Subject: ceiling-hung picking robots for our rental packing lines

Hello,

We rent out packing lines, service them with our own fitters and pay for every repair. We need a delta picking robot with its own vision cameras. It hangs over a belt, finds loose packs on it, picks them, turns them and sets them in trays. We would take 400 a year.

It must carry 3 kg, gripper included, over a circle 1,000 mm across, with at least 300 mm of usable height everywhere in it, and turn a pack half a turn each way. On a path 25 mm up, 300 mm across, 25 mm down and back we need 80 cycles a minute, loaded, all shift, repeating within ±0.5 mm. The tool plate must take 120 N downwards and 4.3 N m of twist.

The robot hangs by M12 bolts from our frame, which we drill to your drawing. The frame leaves 150 mm free above it for plugs. Robots hang 1.5 m apart, so no fixed part may stand more than 750 mm from the centre. Our lifting table takes 80 kg. Our cabinet gives 220 V single phase, 2.3 kW at most. Grippers fit ISO 9409-1-31.5-4-M5 and need a G1/8 air port beside them. The halls are dry, so IP20 will do. ISO 10218-1 applies: the arms must stay up when power fails, and a person must be able to free them by hand.

Our fitters must be able to change a drive motor with the robot hanging, and renew worn joint surfaces on site without scrapping the rods.

We can pay about €12,000 each without the cabinet. As a machine builder you will have mid-size machining centres, turning, grinding, sheet-metal and welding shops and a paint line, and suppliers of castings, forgings, mouldings, extrusions, composites, gears, motors and electronics.

Regards,
Head of engineering, line rental

The designer's answer:

## What the working circle asks of arms and rods

The platform goes 500 mm off centre. I set the shoulders 120 mm from the centre, the platform's balls 68 mm, the arms at 400 mm and the rods at 800 mm. The farthest arm and rod then span √(552² + 940²) = 1,090 mm of their 1,200. The shoulders swing from 29° up to 85° down while the balls travel from 600 to 940 mm under the shoulder axes: 340 mm of height.

At the circle's edge a rod leans sideways by asin(500/800) = 39°, and the joints allow 40°. Rods of 700 mm would lean 46°.

Four cases size the rest: the loaded cycle, 120 N on the tool plate, an arm that runs into its stop, and a power failure.

## Where the main choices fall

| Question | Chosen | Rejected | Why |
|---|---|---|---|
| Shoulder drive | Motor and planetary reducer in line with the shoulder | Upright motor and belt | A belt is one more repair, and if it breaks the motor's brake no longer holds the arm |
| Ratio | 20:1 | 10:1 | Peak torque would halve to 62 N m; the fast cycle asks about 102 |
| Fourth axis | Small servo on the platform | Telescopic shaft from the base | Two universal joints and a sliding spline to renew. The price is about 0.43 kg of moving servo and a flexing cable |
| Rod joints | Sprung balls in open cups | Rod ends | Ordinary rod ends don't swing 39° |
| Base | Two aluminium castings | Welded steel | 4 mm steel weighs 31 kg/m² against 19 for 7 mm aluminium. On a base of about 31 kg that adds some 20 kg and breaks the 80 kg limit |

## Shoulder drives

| Axis | Needed | Available |
|---|---|---|
| Shoulder, peak | 102 N m for a 0.5 s cycle (estimate) | 125 N m |
| Shoulder, 120 N on the tool | About 50 N m in the worst pose, and about 17 for the robot's own weight | 125 N m peak, 45 rated |
| Wrist | 4.3 N m | 4.3 N m peak, 1.4 rated |

Each motor gives 2.4 N m at 3,000 rpm, so a shoulder turns at 3,000 × 6/20 = 900°/s. Three motors of 750 W and one of 50 W make 2.3 kW. That is their output alone, so the controller slows the path before the drives together draw more than 2.1 kW.

I build the motor from a frameless stator and rotor, on 6004 and 6003 bearings. Rear bearing, brake and encoder can then be renewed singly; the front bearing is bonded in its housing. Reducers with 3 arcmin of play let an elbow move 0.35 mm in all. The reducer's taper rollers carry the arm.

A hub joins arm and reducer. The next neck of the base blocks axial screws, so the arm grips the hub with a saddle, a cap and two M8 screws, and a dowel clocks it.

## Joints a fitter opens by hand

Balls of 16 mm run dry in pressed acetal liners. A rod always pulls square to its cup's axis, and the cup's wall reaches 3 mm past the ball's centre, so the springs only keep the balls seated. Each of the six springs pulls 45 N, and about 92 N while a pair is spread off its balls. A worn liner is pushed out through a hole behind it, and the rod stays in use.

The rods are carbon tube, 16 × 13 mm and 72 g each. Aluminium tubes of that size would weigh 125 g.

## A base that our machines can bore

The reducers' seats face sideways. Our machining centres can't hold the whole 900 mm base that way, so it splits 104 mm above the shoulder axes, and the lower drive frame is bored alone. Six M8 screws at 12 kN join the two. Under its 21 mm washer each presses with 12,000/283 = 42 MPa on metal that yields at about 90 as cast.

The connector plate lies 14 mm under the mounting plane and its sockets stand 9 mm high, so the frame's 150 mm stay free for plugs.

## Stops, brakes and release

Two buffers per arm stand just outside the working range. At 900°/s an upper one gets 161 J and a lower one 145. A motor that still pushes with 125 N m through the 40 mm stroke adds 23 J at the rear arm's upper stop, some 40 at the two front ones, whose lever is shorter, and 57 at a lower stop. That makes 184, 201 and 202 J, and a buffer takes 200: missed. A runaway at full torque brings about 270 J into a lower stop and some 230 into an upper one, before that push. A buffer that took the rear upper stop's 253 J in the same stroke would load the reducer with about 500 N m, and it may take 390 in an emergency stop. The drives' limits may be the very thing that failed, so a separate speed monitor in the cabinet listens to the shoulder encoders and cuts the torque within 10 ms of a shoulder passing 900°/s or a signal failing; the 10 ms are still to be measured. That adds some 20 J, which makes 181 at an upper stop. Below 900°/s the monitor doesn't act, so it must also cut the torque when a shoulder leaves its range, or the buffers must take more. Each brake holds 4 × 20 = 80 N m at the shoulder; platform, rods and 3 kg, about 6.4 kg, ask some 28 with the arm's own weight. A button under the right neck frees all three brakes while it is held, with the drives off. On the cabinet's 24 V alone it would be dead in a mains failure, so a 24 V battery hangs under the hatch. The brakes draw 3 × 0.83 = 2.5 A, and its 1.1 Ah last about 25 minutes. A relay on the brake board keeps it off the button while the brakes have their supply, so it is live only with the drives off. The same supply charges it at 55 mA, through a step-up converter on the board, since its 20 cells take up to 20 × 1.45 = 29 V.

## Where the cameras can look

The vision head ends 510 mm from the centre, and the pod below it reaches 648 mm. A camera that looked down there would see the pod. The head therefore looks level over the pod, and only a mirror on the customer's frame would turn the view onto the belt.

The pods' noses stop at 648 mm to keep inside 750. The drives end about 165 mm out from the neck, so most of that length is shape, paid for in mould size. The pods must end just past the drives and the cameras look down in front of them, without a mirror; how much of the belt they then see between the moving rods has to be worked out. The model below doesn't have this yet, and it holds up the robot's release. IP20 allows open vents for the motors.

## Platform, cable and air

The tool flange runs in two 6805 bearings, 26 mm apart. At 4.3 N m its 2 mm key presses with 1,075 N on about 0.8 × 8 mm: 168 MPa on 7075-T6. The wrist cable and the 6 mm air tube are clipped along the rear arm and tied to the two rear rods, with free loops at shoulder, elbow and platform.

## Pieces and how they are made

| Family | Material | Process | What it asks of the shape |
|---|---|---|---|
| Base, drive frame, collar | Aluminium A356 | Sand cast, milled | 7 mm walls; 1.2° draft on the base castings |
| Arms, platform, camera flange and lid | Aluminium 6061-T6 | Milled | Pockets with round corners |
| Hubs, motor housings, shields, sockets | Aluminium 6061-T6 | Turned, milled | Seats on one axis |
| Cross shafts, tool flange | Aluminium 7075-T6 | Turned | |
| Motor shafts | Alloy steel 42CrMo4 | Turned, ground | Reliefs beside seats |
| Ball studs | Stainless 420 | Turned, hardened, ground | |
| Liners | Acetal | Turned, knurled | |
| Pod shells | ABS | Injection moulded | 3 mm walls, ribs half as thick |
| Lids and plates | Aluminium 5052-H32 | Laser cut | Flat |
| Camera box | Aluminium 6063-T6 | Extruded | One section, screw posts in its corners |

At 400 robots a year sand patterns suit the castings. The pods, at 1,200 of each half, can carry moulds. Reducers, motor kits, brakes, encoders, wrist servo, cameras, batteries, buffers and connectors are bought.

## Assembly and service

1. Join the two base castings. Bolt each hub to its reducer and pass both through the bore in its neck.
2. Fit motors, lower buffers, arms and upper buffers, then board, wiring and vision head.
3. Hang rods and platform on the balls and hook in the springs.
4. Clip and tie cable and tube, set the encoders with gauge pins, plug in the battery under the hatch, and close pods and hatch.

To change a motor, the fitter props the arm, since its brake leaves with the motor, and takes off one pod and the hatch, whose battery he unplugs at the board. He unplugs motor and encoder in the pod and the brake's lead at the board, undoes the earth lead, opens the shaft clamp and four M6 screws, and draws the motor out along its axis.

## Check against the brief

| Target | Verdict |
|---|---|
| 3 kg, 1,000 mm circle | Met by geometry and peak torque |
| 300 mm height | Met: 340 mm over the whole circle |
| Half a turn each way | Met: ±360° |
| 80 cycles a minute | To be tested: rated torque should allow 100, but motor heating is unproven |
| ±0.5 mm | To be tested |
| 120 N; 4.3 N m | Met for short loads only: about 67 N m at a shoulder, over its continuous 45; the wrist has no reserve and is far over its continuous 1.4. The customer must say how long the loads last; for lasting ones both drives must grow, and the wrist's needs a reserve in any case |
| Cameras find packs on the belt | Missed: the pods must be shorter and the cameras look down, and their view between the rods is still to be worked out |
| M12 frame, 150 mm above | Met at the robot: five M12 threads, and nothing stands above the mounting plane. The rear bolt needs a frame foot 16 mm longer, which the customer has yet to agree to |
| 750 mm radius | Met: 648 mm |
| 80 kg | Estimated 72 kg, to be weighed |
| 220 V, 2.3 kW | Not shown yet. The drives are limited, since the motors' rated output alone is 2.3 kW. Brakes, cameras, encoders and charger take (60 + 7 + 8 + 2)/0.85 = 90 W with the losses of their supplies; 2,100 + 90 = 2,190 W leaves 110 for the controller, whose draw has to be worked out. Whether 80 cycles still fit is to be tested |
| Tool flange, G1/8 | Met: four M5 on a 31.5 mm circle, pilot 40, recess 20; the G1/8 port is 48 mm from the axis |
| IP20 | To be tested |
| ISO 10218-1 | The brakes hold the arms. In a mains failure the release's battery lets a person free them by hand for about 25 minutes. Assessment to be done |
| Motor change | To be tested: the brake's lead is unplugged through the hatch, under the customer's frame |
| Joint renewal | Met by layout: liners push out, ball studs unscrew by their flats, and the rods stay |
| €12,000 | Not costed. Sand castings, moulded pods, planetary reducers and flat plates serve it |

Weak spots:
- What the buffers take must be confirmed by their supplier.
- The cable and tube have had no flex test and need one before release. At the top front edge of the work space they dip about 15 mm below the tool face, where they could catch on packs. Their loops must be led higher, unless the customer confirms that all his grippers reach well below that.
- The encoder has to come off for brake service.
- The castings may hold small voids in thick places; the first ones should be sectioned.

design.py (build123d, millimetres) builds the pieces and their assembly, and ends with product, the parts list, where each made piece names the folder of its shop programs. Its other words: bodies: what moves as one, the first standing still; joins: how the copies of a body hold; joints: a tree, each at 0 in the pose drawn; loops: pins that close a linkage; couples: gears, screws, belts and cables; springs: their two ends; cables: drawn only; order: each copy with the way it comes from, and how far; show: about six seconds of the product at work; stands: false if it is held, hung or bolted down; mounted: what a wall, door or bench holds; yearly: how many are made in a year; spec: the ratings, loads, sizes and flows of such a product; drives: what moves each axis; tools: tool points with their payload. Part 1 of 4:

FILE: design.py
"""Overhead delta picking robot with a vision head: four axes, 1,000 mm work diameter, 3 kg payload."""

import functools
import math

from build123d import *


# Axes. Heights in the base count from the shoulder axes, those in the pods from their seam.
SHOULDER_Z = 750  # above the tool flange
SHOULDER_R = 120
ARM_L = 400
ROD_L = 800
PLATFORM_R = 68
PAIR = 96  # between the two balls of a pair
DROOP = 5  # the upper arms stand so far below level
ARM_UP, ARM_DOWN = 30, 85  # range from level
SKEW = 40  # sideways swing of a rod
ARM_WAYS = (90, 210, 330)
POD_WAYS = tuple(way + 60 for way in ARM_WAYS)  # each pod holds the drive of the arm before it
FRONT, REAR, LEFT, RIGHT = 270, 90, 150, 30
ELBOW_R = SHOULDER_R + ARM_L * math.cos(math.radians(DROOP))
ELBOW_Z = SHOULDER_Z - ARM_L * math.sin(math.radians(DROOP))
LEAN = math.degrees(math.asin((ELBOW_R - PLATFORM_R) / ROD_L))
PLATFORM_Z = ELBOW_Z - ROD_L * math.cos(math.radians(LEAN))

# Metric threads: coarse pitch, and clearance hole
PITCH = {3: 0.5, 4: 0.7, 5: 0.8, 6: 1, 8: 1.25, 10: 1.5, 12: 1.75}
CLEAR = {3: 3.4, 4: 4.5, 5: 5.5, 6: 6.6, 8: 9}
G18_D, G18_PITCH = 9.73, 0.907  # ISO 228 G1/8
GLAND_D, PANEL_THREAD, GLAND_PITCH = 12, 16, 1.5  # M12 gland, and the M16 mounting thread of M12 and M17 panel connectors
DATA_NOSE, POWER_NOSE = 12, 17  # coupling threads of M12 and M17 connectors

# Base. Outlines are (outward, across, corner radius) for the half on one side.
BASE_WALL, BLEND = 7, 4  # wall and fillets of the castings
DRAFT, STOCK = 1.2, 2.5  # stock: on the faces that are machined
PAD_Z, DECK_Z, PARTING_Z = 306, 292, 285
SHIELD_LOW, LOBE_LOW, BLOCK_LOW = 268, 256, 270
SNOUT_R = 318
SHIELD = [(-62, 118, 20), (30, 188, 130), (205, 188, 170), (SNOUT_R + 6, 124, 12)]
SHIELD_TIER = [(-40, 105, 20), (42, 166, 110), (195, 166, 150), (298, 116, 12)]
SHIELD_FOOT = [(0, 90, 20), (70, 119, 60), (215, 119, 80), (285, 104, 12)]
SHIELD_STEP, SHIELD_FOOT_Z = 240, 182
SHIELD_SEAM = (2, 0.5)  # width and depth of the line that runs on from the hatch's edge
LOBE_HALF, LOBE_TIER_HALF, DECK_HALF, DECK_TIER_HALF = 140, 128, 130, 118
LOBE_END, LOBE_TIER_END, LOBE_FOOT_END, LOBE_STEP = 376, 345, 205, 225
DECK_END, DECK_TIER_END, DECK_FOOT_END, DECK_STEP = 580, 548, 185, 236
FOOT_Z = 167
ELBOW_BAY = [(225, 44, 20), (330, 80, 60), (512, 80, 24)]  # in the deck, for the rear elbow, its buffer and its loops of cable
LOBE_BLOCK = (260, 134, 84, 36)  # outward, across, length, width
DECK_BLOCK = (410, 130, 180, 36)
NECK_TOP, NECK_LOW, NECK_HALF, NECK_R, NECK_RIM = 225, -72, 118, 190, 11
SLOT_HALF = 42  # from an arm's middle plane to the necks beside it
ROOF_Z, ROOF_TOP, ROOF_R = 92, 274, 187  # over each hub
ROOF = [(0, 82, 12), (160, 82, 9), (ROOF_R, 52, 12)]
COLUMN_Z, COLUMN_R = 65, 58  # joins the necks in the middle
FACE_TOP = 104  # of the upright face that a pod stands on
SPLIT_Z = FACE_TOP  # the necks are a casting of their own, so that a vise can hold them for boring
SHELF_R, SHELF_HALF, SHELF_T = 122, 56, 18  # over each hub, where the two castings are bolted
# Six M8 at 12 kN stand outside the hubs, where a straight key reaches them. Each stretches 0.055 and puts 42 MPa under its heavy washer, under half of the casting's yield.
JOINT_BOLT, JOINT_SEAT, JOINT_BOSS, JOINT_SPOT = (170, 41), 22, 28, 22  # place; height of the seat; diameters of its boss and spot face
JOINT_PIN_AT, JOINT_PIN, JOINT_PIN_DEPTH = (140, 38), 8, 10  # one dowel and one diamond pin, relieved along the line between them
CORED_DEPTH = 41  # of a reducer's bore as cast
BROW = [(106, NECK_R + 6, 104), (129, 284, 86)]  # height, reach, half width at the reach
BROW_FACET = (44, 2)  # half width and rise of the flat in its middle
POD_WINDOW = (176, 130, 11, 14)  # width, height, middle, corner radius
HEAD_Z = 219  # axis of the vision head
SNOUT_WINDOW = (120, 90, 14)
HATCH_AT, HATCH, HATCH_T = 152, (146, 160), 3
HATCH_LAND, GASKET_T, GASKET_SET = 13, 1, 0.85
LAND_T = 1.5 * BASE_WALL  # of the lids' lands as cast, so that the wall round them feeds them; their threads go through
PANEL_AT, PANEL, PANEL_PITCH = 262, (140, 130), (38, 34)  # socket plate on the right lobe
BUTTON_AT, BUTTON_TRAVEL, BUTTON_DEPTH = (150, 66), 2.5, 33  # brake release, under the right neck
BOARD_AT, BOARD, BOARD_PITCH, BOARD_T = 125, (106, 76), (94, 62), 1.6
BOARD_BOSS_Z, STANDOFF_L = 125, 60
BOARD_INLET, BOARD_OUTLETS, BOARD_RELEASE = (0, -30), [(-26, 26), (0, 26), (26, 26)], (44, -8)  # plugs of the supply, the brakes and the button
BOARD_INLET_H, BOARD_PLUG_H = 11, 7  # JST VH and XH
BACKUP, BACKUP_PITCH, BACKUP_THREAD_L = (112, 118, 21), (100, 80), 8  # battery of the brake release, under the hatch and clear of the cables
BOARD_BACKUP = (-44, -8)  # its plug on the board
EARTH_AT, EARTH_BAR, EARTH_WAYS = (0, 192, 198), (82, 10, 8), (-36, -28, -20, -12, 12, 20, 28, 36)
GLAND_X, GLAND_Z = 33, 150  # outlets of the wrist's lead and the air tube
# At 900 degrees a second a shoulder, with rods, platform and 3 kg, brings up to 161 J to an upper stop; a motor that still pushes adds 23 J.
# A buffer takes that in 39 of its 40 mm at under 6.3 kN, and tilts the reducer's output with 470 N m; stopping the rotor takes 365 N m of the gearing's 390.
# A lower stop gets 145 J with the platform at 7 m/s; its tilt, 850 N m at most, is about half the static rating of the output's taper rollers.
STOP_D, STOP_WAIST, STOP_H, STOP_CROWN, STOP_THREAD, STOP_STUD = 42, 32, 84, 50, 8, 10  # two barrels and a crowned nose
FRONT_STOP, REAR_STOP = (144, 168, 40), (248, 221, 30)  # outward, height and slope of the seat: the arm's back meets the buffer 30.4 degrees up, and is free to 49, at the rear to 41
STOP_LEVER = 88  # the cap's lug meets the lower buffer 86 degrees down, and is free to 112
ARM_BAY, REAR_BAY_ROOF = [(125, 28, 6), (200, 28, 0)], (155, 116, 35)  # over each hub: room for the arm, and for a front buffer to bulge to 52
ZERO_PIN, ZERO_Z, ZERO_DEPTH = 6, 59, 7  # a gauge pin from under the neck enters the hub when the arm is level
MOUNT_DEPTH, MOUNT_SPOT = 22, (24, 2)  # spot face on the deck: diameter, depth
MOUNT_PIN, MOUNT_PIN_AT, MOUNT_PIN_DEPTH = 8, -27, 12  # dowel holes in the lobes' blocks

# Pods. Rows are (height from the seam, nose, half width, length of the nose's curve, fullness, tail).
SEAM_Z, POD_WALL = -20, 3
POD_BLEND = POD_WALL / 2  # in the corners between walls
POD_TOP = [(0, 458, 103, 215, 2.2, -20), (24, 456, 102, 213, 2.2, -20), (42, 446, 100.5, 203, 2.2, -20), (64, 412, 98.5, 172, 2.25, -20),
           (85, 368, 95, 132, 2.35, -20), (98, 333, 86, 100, 2.5, -20), (104, 306, 68, 72, 2.7, -20)]
POD_BOTTOM = [(0, 457, 102.5, 215, 2.2, -60), (-28, 446, 100.5, 208, 2.2, -45), (-50, 423, 97.5, 196, 2.2, -4), (-62, 408, 95, 188, 2.2, 18), (-80, 384, 90, 175, 2.2, 40),
              (-110, 339, 79, 150, 2.25, 62), (-140, 278, 66, 115, 2.3, 73), (-158, 231, 56, 85, 2.4, 77), (-168, 196, 42, 58, 2.5, 81)]
POD_BEVEL = 11  # band round the scoop
POD_FLANGE = (105.5, 123, 6)  # half width, height, thickness at the seam
POD_DRAFT = 0.75
POD_PANEL = (22, 292, 54, 34, 0.6)  # from, to, half width, corner radius, depth
POD_PANEL_T, POD_PANEL_GAP, POD_PANEL_SCREWS = 1, 0.6, [(100, 45), (100, -45)]
POD_TOP_SCREW, POD_EAR_SCREW = (91, 114), (108, -12)  # across, height
POD_EAR = (113.5, 24, 3.5)
POD_SCREWS = [(68, 95), (68, -95), (272, 94.5), (272, -94.5), (449, 0)]
POCKET_R, POCKET_SEAT = 8.5, 4.5
POD_LUG, POD_RIB, POD_RIB_TOP = (8, 20, 10), 1.6, 85
VENTS, VENT_W, VENT_REACH = (112, 160, 208), 6, (60, 112)
VENT = [(11, -27), (0, -38), (36, -108)]

# Vision head: x to the right, y up, z forward
COLLAR_L, COLLAR_WALL, COLLAR_FLANGE = 74, 7, 8
COLLAR_BACK, COLLAR_FRONT = (226, 156, 38), (194, 148, 26)
COLLAR_MOUTH = (166, 92, 10)
COLLAR_BOLTS = (152, 56)
SIDE_SCREW = (32, 40)  # behind and above the middle of each side plate
SIDE_PLATE, SIDE_PITCH, SIDE_WINDOW, SIDE_T = (56, 74, 3), (44, 62), (34, 48, 6), 1.5
FLANGE, FLANGE_T, FLANGE_BOLTS = (182, 144, 18), 8, (154, 118)
PLINTH_H, PLINTH_ROOM, PLINTH_FLOOR = 18, (128, 86, 11), 6
BOX, BOX_L, BOX_WALL, BOX_BOLTS = (144, 102, 5), 92, 3, (131, 89)
BOX_FLUTES, BOX_SIDE_FLUTE = (56, 62), 42
LID_T, LID_NOTCH = 8, (5.5, 4.5)
CAMERAS = [(-18, -15, 44, 37, 30), (25, 14, 29, 28, 20)]  # x, y, body, opening, screw spacing
CAMERA_L, LENS_L = 56, 52
C_MOUNT_D, C_MOUNT_PITCH, C_MOUNT_L = 25.4, 0.794, 4  # C-mount lens thread 1"-32 UN
BATTERY = (21, 40, 20)  # box for a 17 x 33.5 cell, on the inside of a collar plate
CAMERA_PORT, CAMERA_NOSE_L = 16, 15  # opening behind each camera for its M12 socket
DATA_PLUG, MOTOR_PLUG, PLUG_GRIP = (15, 42), (22, 34), 8  # diameter and length; length of the coupling thread

# Shoulder drive: z runs along the axis from the arm's middle plane
RATIO = 20
REDUCER_Z, REDUCER_L, REDUCER_NOSE = 95, 87, 30
REDUCER_PILOT, REDUCER_FLANGE, REDUCER_FLANGE_T, REDUCER_PCD = 90, 118, 7, 109  # size 90 flange reducer
OUTPUT_D, OUTPUT_PCD, OUTPUT_RECESS = 63, 50, 31.5
OUTPUT_DOWEL, OUTPUT_DOWEL_DEPTH, OUTPUT_DOWEL_HEAD = 6, 10, 6  # a diamond pin, relieved toward the spigot, pressed to the floor of its hole in the hub
CLAMP_Y, CLAMP_Z = -14.5, 68
MOTOR_Z = REDUCER_Z + REDUCER_L
MOTOR_D, MOTOR_L, MOTOR_PILOT, MOTOR_PCD, MOTOR_EAR, MOTOR_EAR_T = 104, 66, 70, 115, 16, 10
STATOR_Z, STATOR_D, STATOR_L, STATOR_BORE, ROTOR_BORE = 22, 85, 23, 63, 51
FRONT_BEARING, FRONT_BEARING_Z = (20, 42, 12, 27), 1  # 6004: bore, outside, width, inner ring
REAR_BEARING, REAR_BEARING_Z = (17, 35, 10, 22.8), 63  # 6003
RACEWAY = (3.2, 2)  # width and radius of the groove that the balls run in
SHIELD_T, SHIELD_PCD = 12, 95
WAVE_SPRING = (30.6, 34.8, 2)  # bore, outside, working height: 90 N on the sliding rear bearing; the front one is bonded in its seat
FIN_GROOVES, FIN_GROOVE_W, FIN_DEPTH = (18, 24, 30, 36), 3, 4.5
SOCKET_Z, SOCKET_SPOT, SOCKET_NOSE_L, SOCKET_CONTACTS, EARTH_SPOT = 54, 23.5, 14, 6, 14
BRAKE_Z = MOTOR_L + SHIELD_T
BRAKE_D, BRAKE_L, BRAKE_PCD, BRAKE_BORE, BRAKE_FLANGE = 87, 42.3, 72, 14, 6
BRAKE_LIFT = 0.2  # the armature's stroke: the brakes stand released, as at work
BRAKE_HUB_Z, BRAKE_HUB_L, BRAKE_DISC = BRAKE_Z + 5, 18, (62, 6)  # the hub sits on a k6 seat between a shoulder and a circlip; only the disc floats, on its splines
BRAKE_SPLINES = (22, 24, 12, 3)  # root, tip, count, width
BRAKE_KEY, BRAKE_KEY_Z = (16, 5), BRAKE_HUB_Z + BRAKE_HUB_L / 2
BRAKE_CIRCLIP = (13.4, 1, 2.1, 3.5, 1.7)  # DIN 471, 14 x 1: groove, thickness, width, height of the lugs, their holes
ENCODER_PLATE_T, ENCODER_PCD, ENCODER_BORE = 3, 48, 8
ENCODER_Z = BRAKE_Z + BRAKE_L + ENCODER_PLATE_T
ENCODER_HUB, ENCODER_FOOT, ENCODER_GAP, TETHER_T = (1, 11, 13), 2, 2.5, 0.3  # hub: its end, its bore's floor, its screw's seat
SHAFT_D, SHAFT_OUT, SHAFT_END, SHAFT_THREAD_L = 19, 35, ENCODER_Z + ENCODER_HUB[1] - 0.5, 7
HUB_D, HUB_JOURNAL, HUB_BORE, HUB_END, HUB_FLOOR = 84, 72, 62, -34, 12
HUB_FACE = REDUCER_Z - REDUCER_NOSE
HUB_GROOVES = (24, 34)
HUB_PIN, HUB_PIN_DEPTH = 8, 5  # pressed to the floor of its hole in the arm

# Upper arm: x to the elbow, y up
ARM_W, ARM_ROOT, ARM_TIP, ARM_RIM, ARM_POCKET = 32, 44, 15, 4, 10
ARM_CROWN, ARM_BELLY = (135, 56, 950), (240, 12, 800)
ARM_RIB, ARM_EDGE = (118, 10), 0.8
ARM_EAR, ARM_BOLT_X, ARM_SLIT, CAP_EAR = 53, 44, 0.5, 26
STOP_LUG, STOP_RAKE = (12, 26, STOP_LEVER + 18), 9  # width at tip and root, reach; its lean toward the elbow
CROSS_D = 22
CROSS_COLLAR = (24, 2)  # sunk in the arm

# Ball joints and rods
BALL_D, STUD_NECK, STUD_COLLAR, STUD_FLATS, STUD_L, STUD_THREAD = 16, 8, 14, 12, 24, 12
STUD_BLEND = 48  # a cone leaves the ball so far under its equator
STUD_RELIEF_D, STUD_RELIEF_L, STUD_RELIEF_R = 6.2, 2.5, 0.6
ELBOW_SOCKET_D, PLATFORM_SOCKET_D = 44, 34
SHANK_D, SHANK_L, SHANK_BORE_AT, SOCKET_FACE, SOCKET_SCOOP = 23, 88, 60, 4, 30
WAIST_D, WAIST_TO = 20.5, 44  # between the ball and the sleeve
PUSH_HOLE = 4  # for a punch behind a platform socket's liner
LINER_D, LINER_DEPTH, LINER_LIP, LINER_HOLE, LINER_PLAY = 21, 10, 3, 1.5, 0.08  # the lip stands so far past the ball's centre
CROWN_X, CAP_D, CAP_T, CAP_WEB = 16.5, 29, 3, 2
ROD_D, ROD_BORE = 16, 13
ROD_GAP = 0.5  # at each end of the tube, so that the bonding jig sets the length
TUBE_L = ROD_L - 2 * (SHANK_BORE_AT + ROD_GAP)
PIVOT_AT, PIVOT_FLAT, PIVOT_SPOT = 54, 11, 10
SHANK_SPOT, SHANK_THREAD_L = 7, 6  # for the screw on the outer side of each shank
SHOULDER_D, SHOULDER_L = 4, 4
BUSH_L, BUSH_FLANGE = 3, (9.5, 0.75)  # dry-running plastic bush in each link
LINK_L, LINK_W, LINK_T, LINK_Y, LINK_EYE = 21, 10.5, 2, PIVOT_FLAT + BUSH_FLANGE[1] + 0.1, 5.5
SPRING_PIN_D, SPRING_PIN_END, SPRING_GROOVE = 5, 3, (4.2, 1.9)
SPRING_D, SPRING_WIRE, SPRING_COILS, SPRING_STRETCH = 12, 1.7, 17, 11.5  # 45 N as fitted, 92 N while a pair is spread over its balls
SPRING_L = PAIR - 2 * LINK_L - SPRING_PIN_D  # between the pins
SPRING_HOOKED = PAIR - 2 * LINK_L + SPRING_GROOVE[0]  # inside the hooks, as fitted

# Platform and fourth axis: heights count from the balls
PLATFORM_D, PLATFORM_T, PLATFORM_BOSS, PLATFORM_LOW = 112, 20, 48, -30
PLATFORM_END = PLATFORM_R + 11
WRIST_BEARING, WRIST_BEARING_Z = (25, 37, 7, 28.8), (-27, -1)  # 6805
MOUNT_D, MOUNT_TOP_D, MOUNT_H, MOUNT_PCD, MOUNT_SEAT, MOUNT_WEB = 76, 46, 30, 64, 24, 5
WRIST_D, WRIST_GEAR_L, WRIST_TOP, WRIST_PILOT, WRIST_PCD, WRIST_SHAFT, WRIST_RATIO = 38, 26, 95, 22, 28, 8, 10
TOOL_D, TOOL_Z, TOOL_TOP = 50, -54, -32
TOOL_PCD, TOOL_PILOT, TOOL_PILOT_L, TOOL_RECESS, TOOL_PIN = 31.5, 40, 6, 20, 5  # ISO 9409-1-31.5-4-M5: pilot h8, recess and pin H7
ZERO_GROOVE, ZERO_GROOVE_AT, ZERO_GROOVE_L = 5, polar(24.5, REAR), 6  # a pin laid in the grooves of flange and platform zeroes the wrist
SPINDLE_WAIST, SPINDLE_WAIST_Z = 24.6, (-19, -2)  # between the bearing seats
WRIST_CIRCLIP = (23.9, 1.2, 3, 4.4, 2)  # DIN 471, 25 x 1.2
SPACER_L, INNER_SPACER = WRIST_BEARING_Z[1] - WRIST_BEARING_Z[0] - WRIST_BEARING[2], (25.05, 28.4)  # the two spacers are lapped as a pair, to take up the bearings' end play
SHIM_T, INNER_SHIM, OUTER_SHIM = 0.3, (25, 30), (33, 37)  # picked at assembly to close each stack of rings
LEAD_COVER, LEAD_COVER_TOP, LEAD_NOTCH = (18, 5, 1.5), 62, 20  # down the front of the wrist drive, into a notch of the mount
SET_BOSS, SET_Z, SET_WAY = 20, 14.5, 150  # set screw on the reducer's shaft, reached through the mount
KEY_SPOT = (7, 3)  # diameter and depth of the spot face on the mount's cone, where that hole starts
AIR_AT, AIR_ARCH = (12, -46), 56  # the fitting; height of the tube that arches round the motor to it
RELIEF_R, RELIEF_W, RELIEF_DEPTH, RELIEF_ARCS = 39, 22, 15, [(8, 52), (128, 172), (248, 254)]  # pockets in the underside

# Wrist cable and air tube: clipped to the drive frame, the rear arm and the platform, and tied along the rear rods
HOSE_D = 6
CLIP_W, CLIP_T, CLIP_BEND, CLIP_FOOT, CLIP_HOLE = 12, 0.8, 1.5, 1.8, 5.3  # P-clip: width, thickness and bend of the band; both legs, and their hole
CLIP_REACH, CLIP_END = 11.5, 17.5  # from the line to the screw and to the legs' end
CLIP_LINER, CLIP_WIDE, CLIP_RUN, CLIP_ARC = 1.5, 14.4, 4, 275  # its rubber: thickness, width, length on the lower leg, and how far it goes round
CLIP_HEIGHT = HOSE_D / 2 + CLIP_LINER + CLIP_T  # of the line over the clip's seat
POST_AT, POST_L = (145, 70), 45  # a pillar on each rear neck: outward, height; length
ARM_CLIPS_AT, ARM_CLIPS_SLOPE, ARM_CLIPS_APART, CLIP_SPACER = (280, 18), 25, 44, (5.3, 10, 15)
ROD_TIES, TIE_W = (150, 180, 355, 530, 560), 3.6
PLATFORM_CLIP_Y, PLATFORM_CLIP_DEPTH = 73, 12  # under the rear lug, where no rod comes
HOSE_HOLE, HOSE_HOLE_Y, HOSE_EDGE = 12, 44, 1.5  # up through the platform, past a chamfered edge
WASHERS = {5: (5.3, 10, 1), 8: (8.4, 21, 4)}  # ISO 7089 and DIN 7349

UP = (Align.CENTER, Align.CENTER, Align.MIN)
DOWN = (Align.CENTER, Align.CENTER, Align.MAX)
FLIP = Rot(180, 0, 0)


def polar(radius, angle):
    return radius * math.cos(math.radians(angle)), radius * math.sin(math.radians(angle))


def ring(diameter, count, start=0):
    return [polar(diameter / 2, start + 360 * k / count) for k in range(count)]


def grid(width, height):
    return [(a * width / 2, b * height / 2) for a, b in ((1, 1), (-1, 1), (-1, -1), (1, -1))]


def both_sides(half):
    return [(x, -y, r) for x, y, r in half] + half[::-1]


def outline(corners, inset=0):
    """A face from corners (x, y, radius) that run anticlockwise, with its sides moved in by inset."""
    points, moved = [Vector(x, y) for x, y, _ in corners], []
    for k, (_, _, radius) in enumerate(corners):
        before, after = (points[k] - points[k - 1]).normalized(), (points[(k + 1) % len(points)] - points[k]).normalized()
        inward = Vector(-before.Y - after.Y, before.X + after.X) / (1 + before.dot(after))
        moved.append((points[k] + inward * inset, radius and max(radius - math.copysign(1, before.cross(after).Z) * inset, min(radius, 3))))
    with BuildSketch() as sketch:
        Polygon(*[point for point, _ in moved], align=None)
        for point, radius in moved:
            if radius:
                fillet(sketch.vertices().sort_by_distance(point)[0], radius)
    return sketch.face()


def oblong(width, height, radius, inset=0):
    return outline([(x, y, radius) for x, y in grid(width, height)], inset)


def turned(profile):
    """A solid of revolution about z from points (radius, z); a third number is the radius of the arc that leads to that point."""
    with BuildPart() as body:
        with BuildSketch(Plane.XZ):
            with BuildLine():
                for start, end in zip(profile, profile[1:] + profile[:1]):
                    if len(end) == 3:
                        RadiusArc(start[:2], end[:2], end[2])
                    else:
                        Line(start[:2], end)
            make_face()
        revolve(axis=Axis.Z)
    return body.part


def bore(diameter, depth):
    """A hole down from each current location."""
    Cylinder(diameter / 2, depth, align=DOWN, mode=Mode.SUBTRACT)


def tapped(size, depth):
    """A blind thread down from each current location, drilled three pitches deeper."""
    bore(size, depth)
    bore(size - PITCH[size], depth + 3 * PITCH[size])


def sunk(size):
    """The seat of an ISO 10642 head at each current location."""
    Cone(size / 2, 1.12 * size, 0.62 * size, align=DOWN, mode=Mode.SUBTRACT)


def lead_in(diameter, size=0.5):
    """The chamfer of a hole at each current location."""
    Cone(diameter / 2, diameter / 2 + size, size, align=DOWN, mode=Mode.SUBTRACT)


def facing(point, direction):
    return Location(Plane(point, z_dir=direction))


def drive_place(way):
    """From a drive's own axes (z along the shoulder axis, x outward, y down) to the base's."""
    return Rot(0, 0, way) * Pos(SHOULDER_R, 0, 0) * Rot(-90, 0, 0)


HEAD_PLACE = Pos(0, -SNOUT_R, HEAD_Z) * Rot(90, 0, 0)
HATCH_PLACE = Pos(0, HATCH_AT, DECK_Z)
PANEL_PLACE = Rot(0, 0, RIGHT) * Pos(PANEL_AT, 0, DECK_Z)
HATCH_SCREWS = grid(HATCH[0] - HATCH_LAND - 2, HATCH[1] - HATCH_LAND - 2)
PANEL_SCREWS = grid(PANEL[0] - HATCH_LAND - 2, PANEL[1] - HATCH_LAND - 2)
BACKUP_SCREWS = grid(*BACKUP_PITCH)
LID_OPENINGS = [(HATCH_PLACE, HATCH, HATCH_T + GASKET_SET, HATCH_SCREWS), (PANEL_PLACE, PANEL, HATCH_T, PANEL_SCREWS)]
BLOCKS = [(LEFT, 1, LOBE_BLOCK), (RIGHT, -1, LOBE_BLOCK), (REAR, 1, DECK_BLOCK), (REAR, -1, DECK_BLOCK)]
BLOCK_PLACES = [Rot(0, 0, way) * Pos(block[0], side * block[1]) for way, side, block in BLOCKS]
# Four M12 bolts and two dowels hold the pads; the fifth bolt takes a foot of the overhead frame on a spot face, machined with the pads and 16 under them.
DECK_FOOT = (0, DECK_END - 45, DECK_Z - MOUNT_SPOT[1])
MOUNT_HOLES = [(-45, 24, PAD_Z), (45, 24, PAD_Z), DECK_FOOT, *[(p.position.X, p.position.Y, PAD_Z) for p in BLOCK_PLACES[:2]]]
MOUNT_PINS = [place * Pos(MOUNT_PIN_AT, 0, PAD_Z) for place in BLOCK_PLACES[:2]]
REDUCER_BOLTS = ring(REDUCER_PCD, 8, 22.5)
BOARD_POSTS = [(x, BOARD_AT + y) for x, y in grid(*BOARD_PITCH)]
FRONT_SEAT, REAR_SEAT, REAR_BAY_SEAT = (Pos(out, 0, high) * Rot(0, -slope, 0) * FLIP for out, high, slope in (FRONT_STOP, REAR_STOP, REAR_BAY_ROOF))
UPPER_STOPS = [Rot(0, 0, way) * (REAR_SEAT if way == REAR else FRONT_SEAT) for way in ARM_WAYS]
LOWER_STOPS = [Rot(0, 0, way) * Pos(SHOULDER_R - STOP_LEVER, 0, COLUMN_Z) * FLIP for way in ARM_WAYS]
ZERO_SEATS = [drive_place(way) * facing((0, -NECK_LOW, ZERO_Z), (0, 1, 0)) for way in ARM_WAYS]
BUTTON_SEAT = Rot(0, 0, RIGHT) * Pos(*BUTTON_AT, NECK_LOW) * FLIP
JOINT_BOLTS = [Rot(0, 0, way) * Pos(JOINT_BOLT[0], side * JOINT_BOLT[1], SPLIT_Z) for way in ARM_WAYS for side in (1, -1)]
JOINT_PINS = [Rot(0, 0, way) * Pos(*JOINT_PIN_AT, SPLIT_Z) for way in ARM_WAYS[1:]]
POD_PLACES = [Rot(0, 0, way) * Pos(NECK_R, 0, SEAM_Z) for way in POD_WAYS]
POD_TOP_SEATS = [Pos(0, side * POD_TOP_SCREW[0], POD_TOP_SCREW[1]) * Rot(0, 90, 0) for side in (1, -1)]
POD_EAR_SEATS = [Pos(0, side * POD_EAR_SCREW[0], POD_EAR_SCREW[1]) * Rot(0, 90, 0) for side in (1, -1)]
POD_LUG_SEATS = [Pos(x, y) * Rot(0, 0, math.copysign(90, y) if y else 0) for x, y in POD_SCREWS]
GLAND_Y = ROOF_R - (ROOF_TOP - GLAND_Z) * math.tan(math.radians(DRAFT))
GLAND_SEATS = [Pos(side * GLAND_X, GLAND_Y, GLAND_Z) * Rot(-90 - DRAFT, 0, 0) for side in (1, -1)]
POST_Y = NECK_HALF - (NECK_TOP - POST_AT[1]) * math.tan(math.radians(DRAFT))
POST_SEATS = [Rot(0, 0, way) * Pos(POST_AT[0], side * POST_Y, POST_AT[1]) * Rot(-side * (90 + DRAFT), 0, 0) for way, side in ((RIGHT, 1), (LEFT, -1))]


# ---- Base ----

def drafted_down(face, top, depth):
    """What hangs under a level face, narrowing by the draft."""
    with BuildPart() as prism:
        extrude(face, depth, taper=DRAFT)
    return prism.part.mirror(Plane.XY.offset(top / 2))


def blended(body, *others, radius=BLEND, below=math.inf):
    """Bodies as one, with a fillet along each junction that starts below that height."""
    with BuildPart() as whole:
        add([body, *others])
        fillet([edge for edge in new_edges(body, *others, combined=whole.part) if edge.bounding_box().min.Z < below], radius)
    return whole.part


def slab(half, low, high, wall=0, edge=7):
    """A plate of the top, drafted both ways from the parting; with wall, the room in it."""
    with BuildPart() as plate:
        if wall:
            extrude(Pos(0, 0, low + wall) * outline(both_sides(half), wall), high - low - 2 * wall)
            fillet(plate.edges().group_by(Axis.Z)[-1], BLEND)
        else:
            widest = outline(both_sides(half))
            extrude(Pos(0, 0, PARTING_Z) * widest, high - PARTING_Z, taper=DRAFT)
            add(drafted_down(widest, PARTING_Z, PARTING_Z - low))
            fillet(plate.edges().group_by(Axis.Z)[0], edge)
    return plate.part


def hanging(corners, top, low, wall=0, edge=0):
    """A drafted prism that hangs down from top; with wall, the room in it."""
    with BuildPart() as prism:
        add(drafted_down(outline(corners, wall), top, top - low - wall))
        if edge > wall:
            fillet(prism.edges().group_by(Axis.Z)[0], edge - wall)
    return prism.part


def corbel(tier, step, foot, foot_z, wall=0):
    """The step under a plate, and the slope from it down to the neck."""
    with BuildPart() as body:
        add(hanging(both_sides(tier), PARTING_Z - 1, step, wall))
        loft([Pos(0, 0, foot_z + wall) * outline(both_sides(foot), wall), Pos(0, 0, step + wall) * outline(both_sides(tier), wall + (PARTING_Z - 1 - step - wall) * math.tan(math.radians(DRAFT)))], ruled=True)
    return body.part


def tongue(end, half, radius, start=0):
    return [(start, half, 12), (end, half, radius)]


def neck_corners(end):
    slant = lambda across: (SLOT_HALF + across / 2) / math.sin(math.radians(60))
    return both_sides([(slant(20), 20, 14), (slant(NECK_HALF), NECK_HALF, 18), (end, NECK_HALF, 14)])


def cast_face(reach, low):
    """An upright face at x = reach as the pattern has it: with stock at its lower edge, and draft."""
    cos, sin = polar(1, DRAFT)
    return Plane((reach + STOCK, 0, low), z_dir=(cos, 0, -sin))


def neck(wall=0):
    """One neck along x, with the brow over its pod."""
    with BuildPart() as body:
        add(hanging(neck_corners(NECK_R + 60), NECK_TOP, NECK_LOW, wall, 10))
        split(bisect_by=Plane.YZ.offset(NECK_R - NECK_RIM) if wall else cast_face(NECK_R, NECK_LOW), keep=Keep.BOTTOM)
        (low, near, wide), (high, far, narrow) = BROW
        plan = lambda reach, half, grow: outline(both_sides([(NECK_R - 40, wide + grow, 0), (NECK_R - 10, wide + grow, 0), (reach + grow, half + grow, 4), (reach + grow + BROW_FACET[1], BROW_FACET[0], 0)]), wall)
        loft([Pos(0, 0, low + wall) * plan(near + 2, wide - 3, 0), Pos(0, 0, high + wall) * plan(far, narrow, 1), Pos(0, 0, NECK_TOP + 6 + wall) * plan(far, narrow, 3.5)], ruled=True)
    return body.part


def snout(wall=0):
    """The seat of the collar, along -y."""
    wide, high, radius = COLLAR_BACK
    top, lean = PARTING_Z - HEAD_Z - 2, high * math.tan(math.radians(DRAFT)) / 2
    with BuildPart() as body:
        section = outline([(-wide / 2 + lean, -high / 2, radius), (wide / 2 - lean, -high / 2, radius), (wide / 2 + lean, top + wall, 0), (-wide / 2 - lean, top + wall, 0)], wall)
        extrude(HEAD_PLACE * Pos(0, 0, -NECK_RIM if wall else 8) * section, SNOUT_R - NECK_R + 30, dir=(0, 1, 0))
        split(bisect_by=Plane(Rot(0, 0, FRONT) * cast_face(SNOUT_R, HEAD_Z - high / 2).location), keep=Keep.BOTTOM)
    return body.part


def bay(half, low, high, roof, wall):
    """A drafted recess from below, under a sloping roof; with wall, the hump that it makes in the hollow."""
    with BuildPart() as room:
        extrude(Pos(0, 0, low) * outline(both_sides(half), -wall), high + wall - low, taper=DRAFT)
        split(bisect_by=Plane(roof).offset(-wall), keep=Keep.TOP)
        fillet([edge for edge in room.edges() if edge.bounding_box().min.Z > low + 1], BLEND + wall)
    return room.part


def bays(wall=0):
    """For the rear elbow and for each arm; their sloping roofs seat the upper buffers"""
    elbow = bay(ELBOW_BAY, SPLIT_Z + 30, PARTING_Z + wall, REAR_SEAT, wall)
    arms = [Rot(0, 0, way) * bay(ARM_BAY, ROOF_Z - 20, SHIELD_STEP, REAR_BAY_SEAT if way == REAR else FRONT_SEAT, wall) for way in ARM_WAYS]
    return [Rot(0, 0, REAR) * elbow, *arms]


def base_bodies(wall=0):
    """All that the base's outside is made of; with wall, its rooms."""
    def wing(way, plate, under):
        blocks = [Pos(out, side * across) * slab([(-long / 2, wide / 2, 4), (long / 2, wide / 2, 4)], BLOCK_LOW, PAD_Z + STOCK, edge=2) for on_way, side, (out, across, long, wide) in BLOCKS if on_way == way and not wall]
        body = blended(plate, under)
        return Rot(0, 0, way) * (blended(body, *blocks, radius=3) if blocks else body)
    lobe = slab(tongue(LOBE_END, LOBE_HALF, 60, -20), LOBE_LOW, DECK_Z, wall), corbel(tongue(LOBE_TIER_END, LOBE_TIER_HALF, 50), LOBE_STEP, tongue(LOBE_FOOT_END, LOBE_TIER_HALF - 3, 12), FOOT_Z, wall)
    deck = slab(tongue(DECK_END, DECK_HALF, 70, -20), LOBE_LOW, DECK_Z, wall), corbel(tongue(DECK_TIER_END, DECK_TIER_HALF, 50), DECK_STEP, tongue(DECK_FOOT_END, DECK_TIER_HALF - 14, 12), FOOT_Z + 2, wall)
    shield = slab(SHIELD, SHIELD_LOW, PAD_Z + STOCK * (not wall), wall, 9), corbel(SHIELD_TIER, SHIELD_STEP, SHIELD_FOOT, SHIELD_FOOT_Z, wall)
    roof = hanging(both_sides(ROOF), ROOF_TOP, ROOF_Z, wall, 5)
    column = hanging([(*polar(math.hypot(COLUMN_R, 66), way + side * math.degrees(math.atan2(66, COLUMN_R))), 10) for way in ARM_WAYS for side in (-1, 1)], NECK_TOP - 5, COLUMN_Z, wall, 0)
    trunk = [column, *(Rot(0, 0, way) * neck(wall) for way in POD_WAYS), *(Rot(0, 0, way) * roof for way in ARM_WAYS)]
    # Where wings, brows, snout and small bosses run into each other, the pattern's wax fillets are not drawn
    return [wing(LEFT, *lobe), wing(RIGHT, *lobe), wing(REAR, *deck), wing(FRONT, *shield), *(trunk if wall else [blended(*trunk, below=SPLIT_Z)]), snout(wall)]


@functools.cache
def base_skin():
    """As cast."""
    bodies, recesses = base_bodies(), bays()
    with BuildPart() as skin:
        add(bodies)
        with Locations(*[at * Pos(0, 0, -BLEND) for at in JOINT_BOLTS]):
            Cone(JOINT_BOSS / 2 - 0.5, JOINT_BOSS / 2, JOINT_SEAT + STOCK - BLEND, align=DOWN)
        add(recesses, mode=Mode.SUBTRACT)
    return skin.part


def reducer_boss():
    """On a web, with a fillet to the neck's wall"""
    wall = Plane(Pos(0, -NECK_TOP, SLOT_HALF + BASE_WALL - 0.2) * Rot(DRAFT, 0, 0) * Pos(0, NECK_TOP))
    with BuildSketch() as section:
        Circle(REDUCER_FLANGE / 2 + 4)
        Rectangle(REDUCER_PILOT - 10, 80, align=(Align.CENTER, Align.MIN))
        fillet(section.vertices().group_by(Axis.Y)[-2], 3 * BLEND)
    with BuildPart() as boss:
        extrude(Pos(0, 0, SLOT_HALF + BASE_WALL) * section.face(), REDUCER_Z + 3 - SLOT_HALF - BASE_WALL)
    with BuildPart() as foot:
        with BuildSketch(wall):
            add(section.sketch)
            offset(amount=2 * BLEND)
        extrude(amount=-2 * BLEND)
    return blended(boss.part, foot.part, radius=1.5 * BLEND)


def base_bosses():
    """What stands in the hollow: reducer seats, the lands of the lids, shelves at the joint, and bosses for threads"""
    with BuildPart() as bosses:
        with Locations(HEAD_PLACE * Pos(0, 0, -NECK_RIM)):
            Box(300, 220, 30, align=UP)
        add([drive_place(way) * reducer_boss() for way in ARM_WAYS])
        for place, (long, wide), _, _ in LID_OPENINGS:
            extrude(place * oblong(long + 6, wide + 6, 10), -LAND_T)
        with Locations(*MOUNT_HOLES):
            Cylinder(13, MOUNT_DEPTH + 12, align=DOWN)
        add(bays(BASE_WALL))
        with Locations(*UPPER_STOPS, *LOWER_STOPS):
            Cone(18, 26, STOP_STUD + 2, align=DOWN)
        with Locations(*[(x, y, BOARD_BOSS_Z) for x, y in BOARD_POSTS], EARTH_AT):
            Cone(8, 6, BOARD_BOSS_Z - ROOF_Z - 4, align=DOWN)
        shelf = lambda start, half: Pos(0, 0, ROOF_Z + 2) * outline(both_sides([(start, half, 8), (ROOF_R, half, 0)]))
        for way in ARM_WAYS:
            extrude(Rot(0, 0, way) * shelf(SHELF_R, SHELF_HALF), SPLIT_Z + SHELF_T - ROOF_Z - 2)
        extrude(Rot(0, 0, REAR) * shelf(BOARD_AT - BOARD_PITCH[1] / 2 - 11, BOARD_PITCH[0] / 2 + 11), SPLIT_Z + BASE_WALL - ROOF_Z - 2)
    return bosses.part


def base_windows():
    """The cored openings: to each reducer, under both lids, into each pod and into the collar"""
    wide, high, middle, radius = POD_WINDOW
    with BuildPart() as windows:
        with Locations(*[drive_place(way) * Pos(0, 0, REDUCER_Z - CORED_DEPTH) for way in ARM_WAYS]):
            Cylinder(REDUCER_PILOT / 2 - 4, CORED_DEPTH + 5, align=UP)
        for place, size, _, _ in LID_OPENINGS:
            extrude(place * Pos(0, 0, 20) * oblong(*size, HATCH_LAND + 12, HATCH_LAND), -45)
        for way in POD_WAYS:
            extrude(Rot(0, 0, way) * (Plane.YZ.offset(NECK_R - NECK_RIM - 4) * Pos(0, middle) * oblong(wide, high, radius)), NECK_RIM + 14)
        extrude(HEAD_PLACE * Pos(0, 0, -NECK_RIM - 4) * oblong(*SNOUT_WINDOW), NECK_RIM + 20)
    return windows.part


@functools.cache
def base_room():
    with BuildPart() as room:
        add(base_bodies(BASE_WALL))
        add(base_bosses(), mode=Mode.SUBTRACT)
        add(base_windows())
    return room.part


def base_seats():
    """The cored faces of the necks, and the machined ones: the pads, the snout's, the rebates of both lids, and the reducers' seats, 90 H7."""
    with BuildPart() as seats:
        with Locations(HEAD_PLACE):
            Box(300, 220, 30, align=UP)
        with Locations((0, 0, PAD_Z)):
            Box(2 * DECK_END, 2 * DECK_END, 10, align=UP)
        with Locations(*[Rot(0, 0, way) * Pos(NECK_R, 0, FACE_TOP) for way in POD_WAYS]):
            Box(20, 2 * NECK_HALF + 10, FACE_TOP - NECK_LOW + 10, align=(Align.MIN, Align.CENTER, Align.MAX))
        for place, size, depth, _ in LID_OPENINGS:
            extrude(place * oblong(*size, 6, -0.4), -depth)
        with Locations(*[drive_place(way) * Pos(0, 0, REDUCER_Z) for way in ARM_WAYS]):
            Cylinder(REDUCER_FLANGE / 2 + 1, 75, align=UP)
            Cylinder(REDUCER_PILOT / 2 + 0.01, REDUCER_Z - SLOT_HALF + 2, align=DOWN)
            Cone(REDUCER_PILOT / 2 - 0.5, REDUCER_PILOT / 2 + 0.5, 1, align=DOWN)
    return seats.part


# Threads: place, size, depth
LID_THREADS = [(place * Pos(x, y, -depth), 4, LAND_T - depth) for place, _, depth, screws in LID_OPENINGS for x, y in screws]
BASE_BLIND = [(Pos(x, y, BOARD_BOSS_Z), 3, 7) for x, y in BOARD_POSTS] + [(Pos(*EARTH_AT), 5, 9.5)] + [(Pos(*at), 12, MOUNT_DEPTH) for at in MOUNT_HOLES]
BASE_THROUGH = ([(HEAD_PLACE * Pos(x, y), 6, NECK_RIM) for x, y in grid(*COLLAR_BOLTS)] + [(seat, size, BASE_WALL + 1) for seat, size in zip(GLAND_SEATS, (PANEL_THREAD, GLAND_D))]
                + [(at * FLIP, 8, SHELF_T) for at in JOINT_BOLTS] + [(seat, STOP_THREAD, STOP_STUD + 2) for seat in UPPER_STOPS])
FRAME_BLIND = [(drive_place(way) * Pos(x, y, REDUCER_Z), 5, 11) for way in ARM_WAYS for x, y in REDUCER_BOLTS] + [(pod * seat, 4, 8) for pod in POD_PLACES for seat in POD_EAR_SEATS]
FRAME_THROUGH = [(pod * seat, 5, NECK_RIM) for pod in POD_PLACES for seat in POD_TOP_SEATS] + [(seat, STOP_THREAD, STOP_STUD + 2) for seat in LOWER_STOPS] + [(seat, 5, BASE_WALL + 1) for seat in POST_SEATS]


def threads(blind, through):
    def hole(size, depth):
        core, floor = (size - PITCH[size]) / 2, -depth - 3 * PITCH[size]
        return turned([(0, 0), (0, floor), (core, floor), (core, -depth), (size / 2, -depth), (size / 2, 0)])
    return [place * hole(size, depth) for place, size, depth in blind] + [place * Cylinder(size / 2, depth, align=DOWN) for place, size, depth in through]


@functools.cache
def base_shell():
    """Both castings as one."""
    with BuildPart() as shell:
        add(base_skin())
        add(base_room(), mode=Mode.SUBTRACT)
        add(base_seats(), mode=Mode.SUBTRACT)
    return shell.part


def make_base():
    holes = threads(BASE_BLIND, BASE_THROUGH + LID_THREADS)
    with BuildPart() as base:
        add(base_shell())
        split(bisect_by=Plane.XY.offset(SPLIT_Z), keep=Keep.TOP)
        add(holes, mode=Mode.SUBTRACT)
        for places, diameter, depth in (([at * FLIP for at in JOINT_PINS], JOINT_PIN - 0.02, JOINT_PIN_DEPTH), (MOUNT_PINS, MOUNT_PIN, MOUNT_PIN_DEPTH)):
            with Locations(*places):
                bore(diameter, depth)
                lead_in(diameter)
        with Locations(DECK_FOOT):
            Cylinder(MOUNT_SPOT[0] / 2, MOUNT_SPOT[1], align=UP, mode=Mode.SUBTRACT)
        with Locations((HATCH[0] / 2, 0, PAD_Z)):
            Box(SHIELD_SEAM[0], 2 * SNOUT_R, SHIELD_SEAM[1], align=DOWN, mode=Mode.SUBTRACT)
    return base.part


def make_drive_frame():
    holes = threads(FRAME_BLIND, FRAME_THROUGH)
    with BuildPart() as frame:
        add(base_shell())
        split(bisect_by=Plane.XY.offset(SPLIT_Z), keep=Keep.BOTTOM)
        add(holes, mode=Mode.SUBTRACT)
        with Locations(*JOINT_PINS):
            bore(JOINT_PIN + 0.02, SPLIT_Z - ROOF_Z + 1)
            lead_in(JOINT_PIN + 0.02)
        with Locations(*ZERO_SEATS):
            bore(ZERO_PIN, -NECK_LOW - HUB_D / 2)
        with Locations(BUTTON_SEAT):
            bore(PANEL_THREAD + 0.2, BASE_WALL)
        with Locations(*JOINT_BOLTS):
            bore(CLEAR[8], JOINT_SEAT)
        with Locations(*[at * Pos(0, 0, -JOINT_SEAT) for at in JOINT_BOLTS]):
            bore(JOINT_SPOT, STOCK)
    return frame.part


def make_hatch():
    with BuildPart() as hatch:
        extrude(oblong(*HATCH, 6), HATCH_T)
        with Locations(*[(x, y, HATCH_T) for x, y in HATCH_SCREWS + BACKUP_SCREWS]):
            bore(CLEAR[4], HATCH_T)
            sunk(4)
    return hatch.part

def make_hatch_gasket():
    with BuildPart() as gasket:
        with BuildSketch():
            add(oblong(*HATCH, 6))
            add(oblong(*HATCH, HATCH_LAND + 12, HATCH_LAND), mode=Mode.SUBTRACT)
            with Locations(*HATCH_SCREWS):
                Circle(CLEAR[4] / 2, mode=Mode.SUBTRACT)
        extrude(amount=GASKET_T)
    return gasket.part


def panel_spot(column, row):
    return column * PANEL_PITCH[0], row * PANEL_PITCH[1]


POWER_SPOTS, CAMERA_SPOTS = [panel_spot(1, row) for row in (1, -1, 0)], [panel_spot(-1, row) for row in (-1, 1)]
WRIST_SPOT, SIGNAL_SPOT, AIR_SPOT, STUD_SPOT = panel_spot(0, -1), panel_spot(0, 0), panel_spot(0, 1), panel_spot(0.5, 0.5)
M16_SPOTS = [*POWER_SPOTS, WRIST_SPOT, *CAMERA_SPOTS]
SIGNAL_THREAD, AIR_THREAD, PANEL_DEPTH = 25, 14, 22


def make_socket_plate():
    with BuildPart() as plate:
        extrude(oblong(*PANEL, 6), HATCH_T)
        with Locations(*[(x, y, HATCH_T) for x, y in PANEL_SCREWS]):
            bore(CLEAR[4], HATCH_T)
            sunk(4)
        for spots, thread in ((M16_SPOTS, PANEL_THREAD), ([SIGNAL_SPOT], SIGNAL_THREAD), ([AIR_SPOT], AIR_THREAD), ([STUD_SPOT], 5)):
            with Locations(*[(x, y, HATCH_T) for x, y in spots]):
                bore(thread + 0.3, HATCH_T)
    return plate.part


# ---- Pods ----

def smooth(rows, count):
    """Rows at even steps, on curves that pass through the given ones and never overshoot them."""
    steps = [math.hypot(b[0] - a[0], 0.35 * (b[1] - a[1]), b[2] - a[2]) for a, b in zip(rows, rows[1:])]
    rates = [[(v - u) / h for u, v in zip(a, b)] for a, b, h in zip(rows, rows[1:], steps)]
    slopes = [rates[0], *([2 * p * q / (p + q) if p * q > 0 else 0 for p, q in zip(a, b)] for a, b in zip(rates, rates[1:])), rates[-1]]
    out = []
    for i in range(count):
        s, k = i * sum(steps) / (count - 1), 0
        while k < len(steps) - 1 and s > steps[k]:
            s, k = s - steps[k], k + 1
        t, h = s / steps[k], steps[k]
        out.append([(1 + 2 * t) * (1 - t) ** 2 * a + t * (1 - t) ** 2 * h * p + t * t * (3 - 2 * t) * b + t * t * (t - 1) * h * q for a, b, p, q in zip(rows[k], rows[k + 1], slopes[k], slopes[k + 1])])
    return out


def inside(rows, wall):
    """The rows of the room behind a wall; it runs 2 past the seam."""
    fine, way = smooth(rows, 1500), math.copysign(1, rows[-1][0])
    out = []
    for z in [-2 * way, *(row[0] for row in rows[1:-1]), rows[-1][0] - way * wall]:
        near = [(row, math.sqrt(wall**2 - (row[0] - z) ** 2)) for row in fine if abs(row[0] - z) < wall]
        level = min(fine, key=lambda row: abs(row[0] - z))
        out.append((z, min(row[1] - d for row, d in near) if z * way > 0 else level[1] - wall, min(row[2] - d for row, d in near) if z * way > 0 else level[2] - wall + 0.1, level[3] - wall, level[4], max(row[5] + d for row, d in near)))
    return out


def waterline(z, nose, half, curve, full, tail, bevel):
    """A pod's level section: straight flanks, a full elliptical nose, and a bevelled tail."""
    start, bow = tail + bevel, nose - curve
    flank = [(start + (bow - start) * k / 6, half) for k in range(6)]
    turns = [math.radians(90 * k / 10) for k in range(11)]
    reach = [(math.sin(t) ** full + abs(math.cos(t)) ** full) ** (-1 / full) for t in turns]
    side = flank + [(bow + curve * f * math.sin(t), half * f * math.cos(t)) for t, f in zip(turns, reach)]
    points = [Vector(x, -y, z) for x, y in side[:-1]] + [Vector(x, y, z) for x, y in side[::-1]]
    back = [points[-1], Vector(tail, half - 1.6 * bevel, z), Vector(tail, 1.6 * bevel - half, z), points[0]]
    places = [0, 1.2, 2.4, 3.6, 4.8, 6] + [7.2 + k for k in range(11)]
    places += [2 * places[-1] - p for p in places[-2::-1]]
    return Wire([Edge.make_spline(points, parameters=places), *(Edge.make_line(a, b) for a, b in zip(back, back[1:]))])


@functools.cache
def pod_body(top, wall=0):
    """The outside of a pod's upper or lower half, running on past its root; with wall, the room in it."""
    rows = POD_TOP if top else POD_BOTTOM
    return Solid.make_loft([waterline(*row, POD_BEVEL) for row in smooth(inside(rows, wall) if wall else rows, 24 if top else 22)])


POD_SLOPE = math.tan(math.radians(POD_DRAFT))
POD_PANEL_SEAT = Pos(0, 0, POD_TOP[-1][0] - POD_PANEL[-1])


def pod_panel_outline(inset=0):
    start, end, wide, radius, _ = POD_PANEL
    return outline(both_sides([(start, wide, 3), (end, wide - 6, radius)]), inset)


def pod_top_skin():
    half, high, thick = POD_FLANGE
    lean = high * POD_SLOPE
    with BuildPart() as skin:
        add(pod_body(True))
        split(bisect_by=Plane.YZ)
        loft([outline(both_sides([(0, half, 0), (thick, half, 0)])), Pos(0, 0, high) * outline(both_sides([(0, half - lean, 0), (thick - lean, half - lean, 0)]))], ruled=True)
        fillet([edge for edge in skin.edges(Select.NEW) if edge.center().X > thick / 2 and edge.center().Z > 1], POD_BLEND)
        fillet(skin.edges().group_by(Axis.Z)[-1].filter_by(Axis.X), 4)
        extrude(POD_PANEL_SEAT * pod_panel_outline(), 2, mode=Mode.SUBTRACT)
    return skin.part


def pod_top_room():
    long, wide, high = POD_LUG
    # Each lug is bonded to a drafted pad, between two ribs and against the end of a third: (outward, across, length, width, from, to)
    nest = [(long / 2 + 3, 0, 6, wide + 2, 0, 50), (5, 0, 10, POD_RIB, high, POD_RIB_TOP), *[(5.5, side * (wide + POD_RIB + 0.2) / 2, 11, POD_RIB, 0, POD_RIB_TOP) for side in (1, -1)]]
    with BuildPart() as ribs:
        for x, y, length, width, *levels in nest:
            loft([Pos(x, y, z) * oblong(length, width, 0, (high - z) * POD_SLOPE) for z in levels], ruled=True)
    with BuildPart() as room:
        add(pod_body(True, POD_WALL))
        add([seat * ribs.part for seat in POD_LUG_SEATS], mode=Mode.SUBTRACT)
        with Locations(*[POD_PANEL_SEAT * Pos(x, y) for x, y in POD_PANEL_SCREWS]):
            Cylinder(CLEAR[3] / 2, POD_WALL, align=DOWN)
    return room.part


def make_pod_top():
    with BuildPart() as shell:
        add(pod_top_skin())
        add(pod_top_room(), mode=Mode.SUBTRACT)
        with Locations(*POD_TOP_SEATS):
            Cylinder(CLEAR[5] / 2, 12, mode=Mode.SUBTRACT)
    return shell.part


def make_pod_panel():
    with BuildPart() as panel:
        extrude(pod_panel_outline(POD_PANEL_GAP), POD_PANEL_T)
        with Locations(*[(x, y, POD_PANEL_T) for x, y in POD_PANEL_SCREWS]):
            bore(CLEAR[3], POD_PANEL_T)
    return panel.part


def make_pod_lug():
    with BuildPart() as lug:
        Box(*POD_LUG, align=UP)
        with Locations((0, 0, POD_LUG[2])):
            bore(4, POD_LUG[2])
    return lug.part


def pod_pockets():
    """One for the head of each screw."""
    with BuildPart() as pockets:
        with Locations(*[(x, y, -POCKET_SEAT) for x, y in POD_SCREWS]):
            Cone(POCKET_R + 1.8, POCKET_R - 0.4, 125, align=DOWN)
        fillet(pockets.edges().group_by(Axis.Z)[-1], POD_BLEND)
    return pockets.part


def pod_bottom_skin():
    half, high, thick = POD_EAR
    with BuildPart() as skin:
        add(pod_body(False))
        split(bisect_by=Plane.YZ)
        loft([Pos(0, 0, -high) * outline(both_sides([(0, half - 0.5, 0), (thick - 0.4, half - 0.5, 0)])), outline(both_sides([(0, half, 0), (thick, half, 0)]))], ruled=True)
        fillet([edge for edge in skin.edges(Select.NEW) if edge.center().X > thick / 2 and 1 - high < edge.center().Z < -1 and abs(edge.center().Y) > half - 15], POD_BLEND)
        fillet([edge for edge in skin.edges().filter_by(Axis.X) if abs(edge.center().Z + high) < 0.01 and abs(edge.center().Y) > half - 1], 6)
        add(pod_pockets(), mode=Mode.SUBTRACT)
    return skin.part


def pod_bottom_room():
    with BuildPart() as room:
        add(pod_body(False, POD_WALL))
        fillet([edge for edge in room.edges() if edge.center().Z < 0], POD_BLEND)
        with Locations(*[(x, y, POD_WALL) for x, y in POD_SCREWS]):
            Cone(POCKET_R + POD_WALL + 1.8, POCKET_R + POD_WALL - 0.55, 130 + POD_WALL, align=DOWN, mode=Mode.SUBTRACT)
        fillet([edge for edge in room.edges(Select.NEW) if edge.center().Z < 0], POD_BLEND)
        with Locations(*POD_SCREWS):
            Cylinder(CLEAR[4] / 2, 2 * POCKET_SEAT + 1)
    return room.part


def pod_vents(side):
    """Three chevrons through one flank."""
    with BuildPart() as vents:
        for x in VENTS:
            (x0, z0), (x1, z1), (x2, z2) = [(x + u, z) for u, z in VENT]
            w = VENT_W / 2 - 0.4
            chevron = [(x0 + 1.4 * w, z0, 1.2), (x0 - 1.4 * w, z0, 1.2), (x1 - 1.25 * w, z1, 3), (x2 - w, z2, 1.5), (x2 + w, z2, 1.5), (x1 + 1.25 * w, z1, 2.5)]
            loft([Plane.XZ.offset(-side * VENT_REACH[0]) * outline(chevron), Plane.XZ.offset(-side * VENT_REACH[1]) * outline(chevron, -0.8)], ruled=True)
    return vents.part


def make_pod_bottom():
    with BuildPart() as shell:
        add(pod_bottom_skin())
        add(pod_bottom_room(), mode=Mode.SUBTRACT)
        add([pod_vents(1), pod_vents(-1)], mode=Mode.SUBTRACT)
        with Locations(*POD_EAR_SEATS):
            Cylinder(CLEAR[4] / 2, 12, mode=Mode.SUBTRACT)
    return shell.part


# ---- Vision head ----

COLLAR_TAPER = math.degrees(math.atan2(COLLAR_BACK[0] - COLLAR_FRONT[0], 2 * COLLAR_L))
SIDE_SEAT = Pos((COLLAR_BACK[0] + COLLAR_FRONT[0]) / 4, 0, COLLAR_L / 2) * Rot(0, 90 - COLLAR_TAPER, 0) * Pos(0, 0, -SIDE_T)
SIDE_SEATS = [SIDE_SEAT, Rot(0, 0, 180) * SIDE_SEAT]
SIDE_SCREW_SEATS = [seat * Pos(SIDE_SCREW[0], side * SIDE_SCREW[1], SIDE_T) for seat, side in zip(SIDE_SEATS, (1, -1))]


def collar_section(z, wall=0):
    return Pos(0, 0, z) * oblong(*(back + (front - back) * z / COLLAR_L for back, front in zip(COLLAR_BACK, COLLAR_FRONT)), wall)


def collar_room():
    """The core, with a print through each end"""
    with BuildPart() as room:
        loft([collar_section(COLLAR_FLANGE, COLLAR_WALL), collar_section(COLLAR_L - COLLAR_FLANGE - 3, COLLAR_WALL)], ruled=True)
        fillet(room.edges().group_by(Axis.Z)[0] + room.edges().group_by(Axis.Z)[-1], 3)
        extrude(Pos(0, 0, -20) * oblong(*SNOUT_WINDOW), 40)
        extrude(Pos(0, 0, COLLAR_L - 20) * oblong(*COLLAR_MOUTH), 40)
    return room.part


def make_collar():
    with BuildPart() as collar:
        loft([collar_section(0), collar_section(COLLAR_L)], ruled=True)
        add(collar_room(), mode=Mode.SUBTRACT)
        with Locations(*[(x, y, COLLAR_FLANGE) for x, y in grid(*COLLAR_BOLTS)]):
            bore(CLEAR[6], COLLAR_FLANGE)
        with Locations(*[(x, y, COLLAR_L) for x, y in grid(*FLANGE_BOLTS)]):
            bore(5, COLLAR_FLANGE + 3)
        for seat in SIDE_SEATS:
            extrude(seat * oblong(*SIDE_PLATE, -0.3), 3, mode=Mode.SUBTRACT)
            extrude(seat * oblong(*SIDE_WINDOW), -COLLAR_WALL, mode=Mode.SUBTRACT)
            with Locations(*[seat * Pos(x, y) for x, y in grid(*SIDE_PITCH)]):
                bore(3, COLLAR_WALL)
        with Locations(*SIDE_SCREW_SEATS):
            tapped(3, COLLAR_WALL)
    return collar.part


def make_collar_plate():
    with BuildPart() as plate:
        with BuildSketch():
            RectangleRounded(*SIDE_PLATE)
            with Locations(*grid(*SIDE_PITCH)):
                Circle(CLEAR[3] / 2, mode=Mode.SUBTRACT)
        extrude(amount=SIDE_T)
    return plate.part


CAMERA_SCREWS = [(x + u, y + v) for x, y, _, _, pitch in CAMERAS for u, v in grid(pitch, pitch)[::2]]
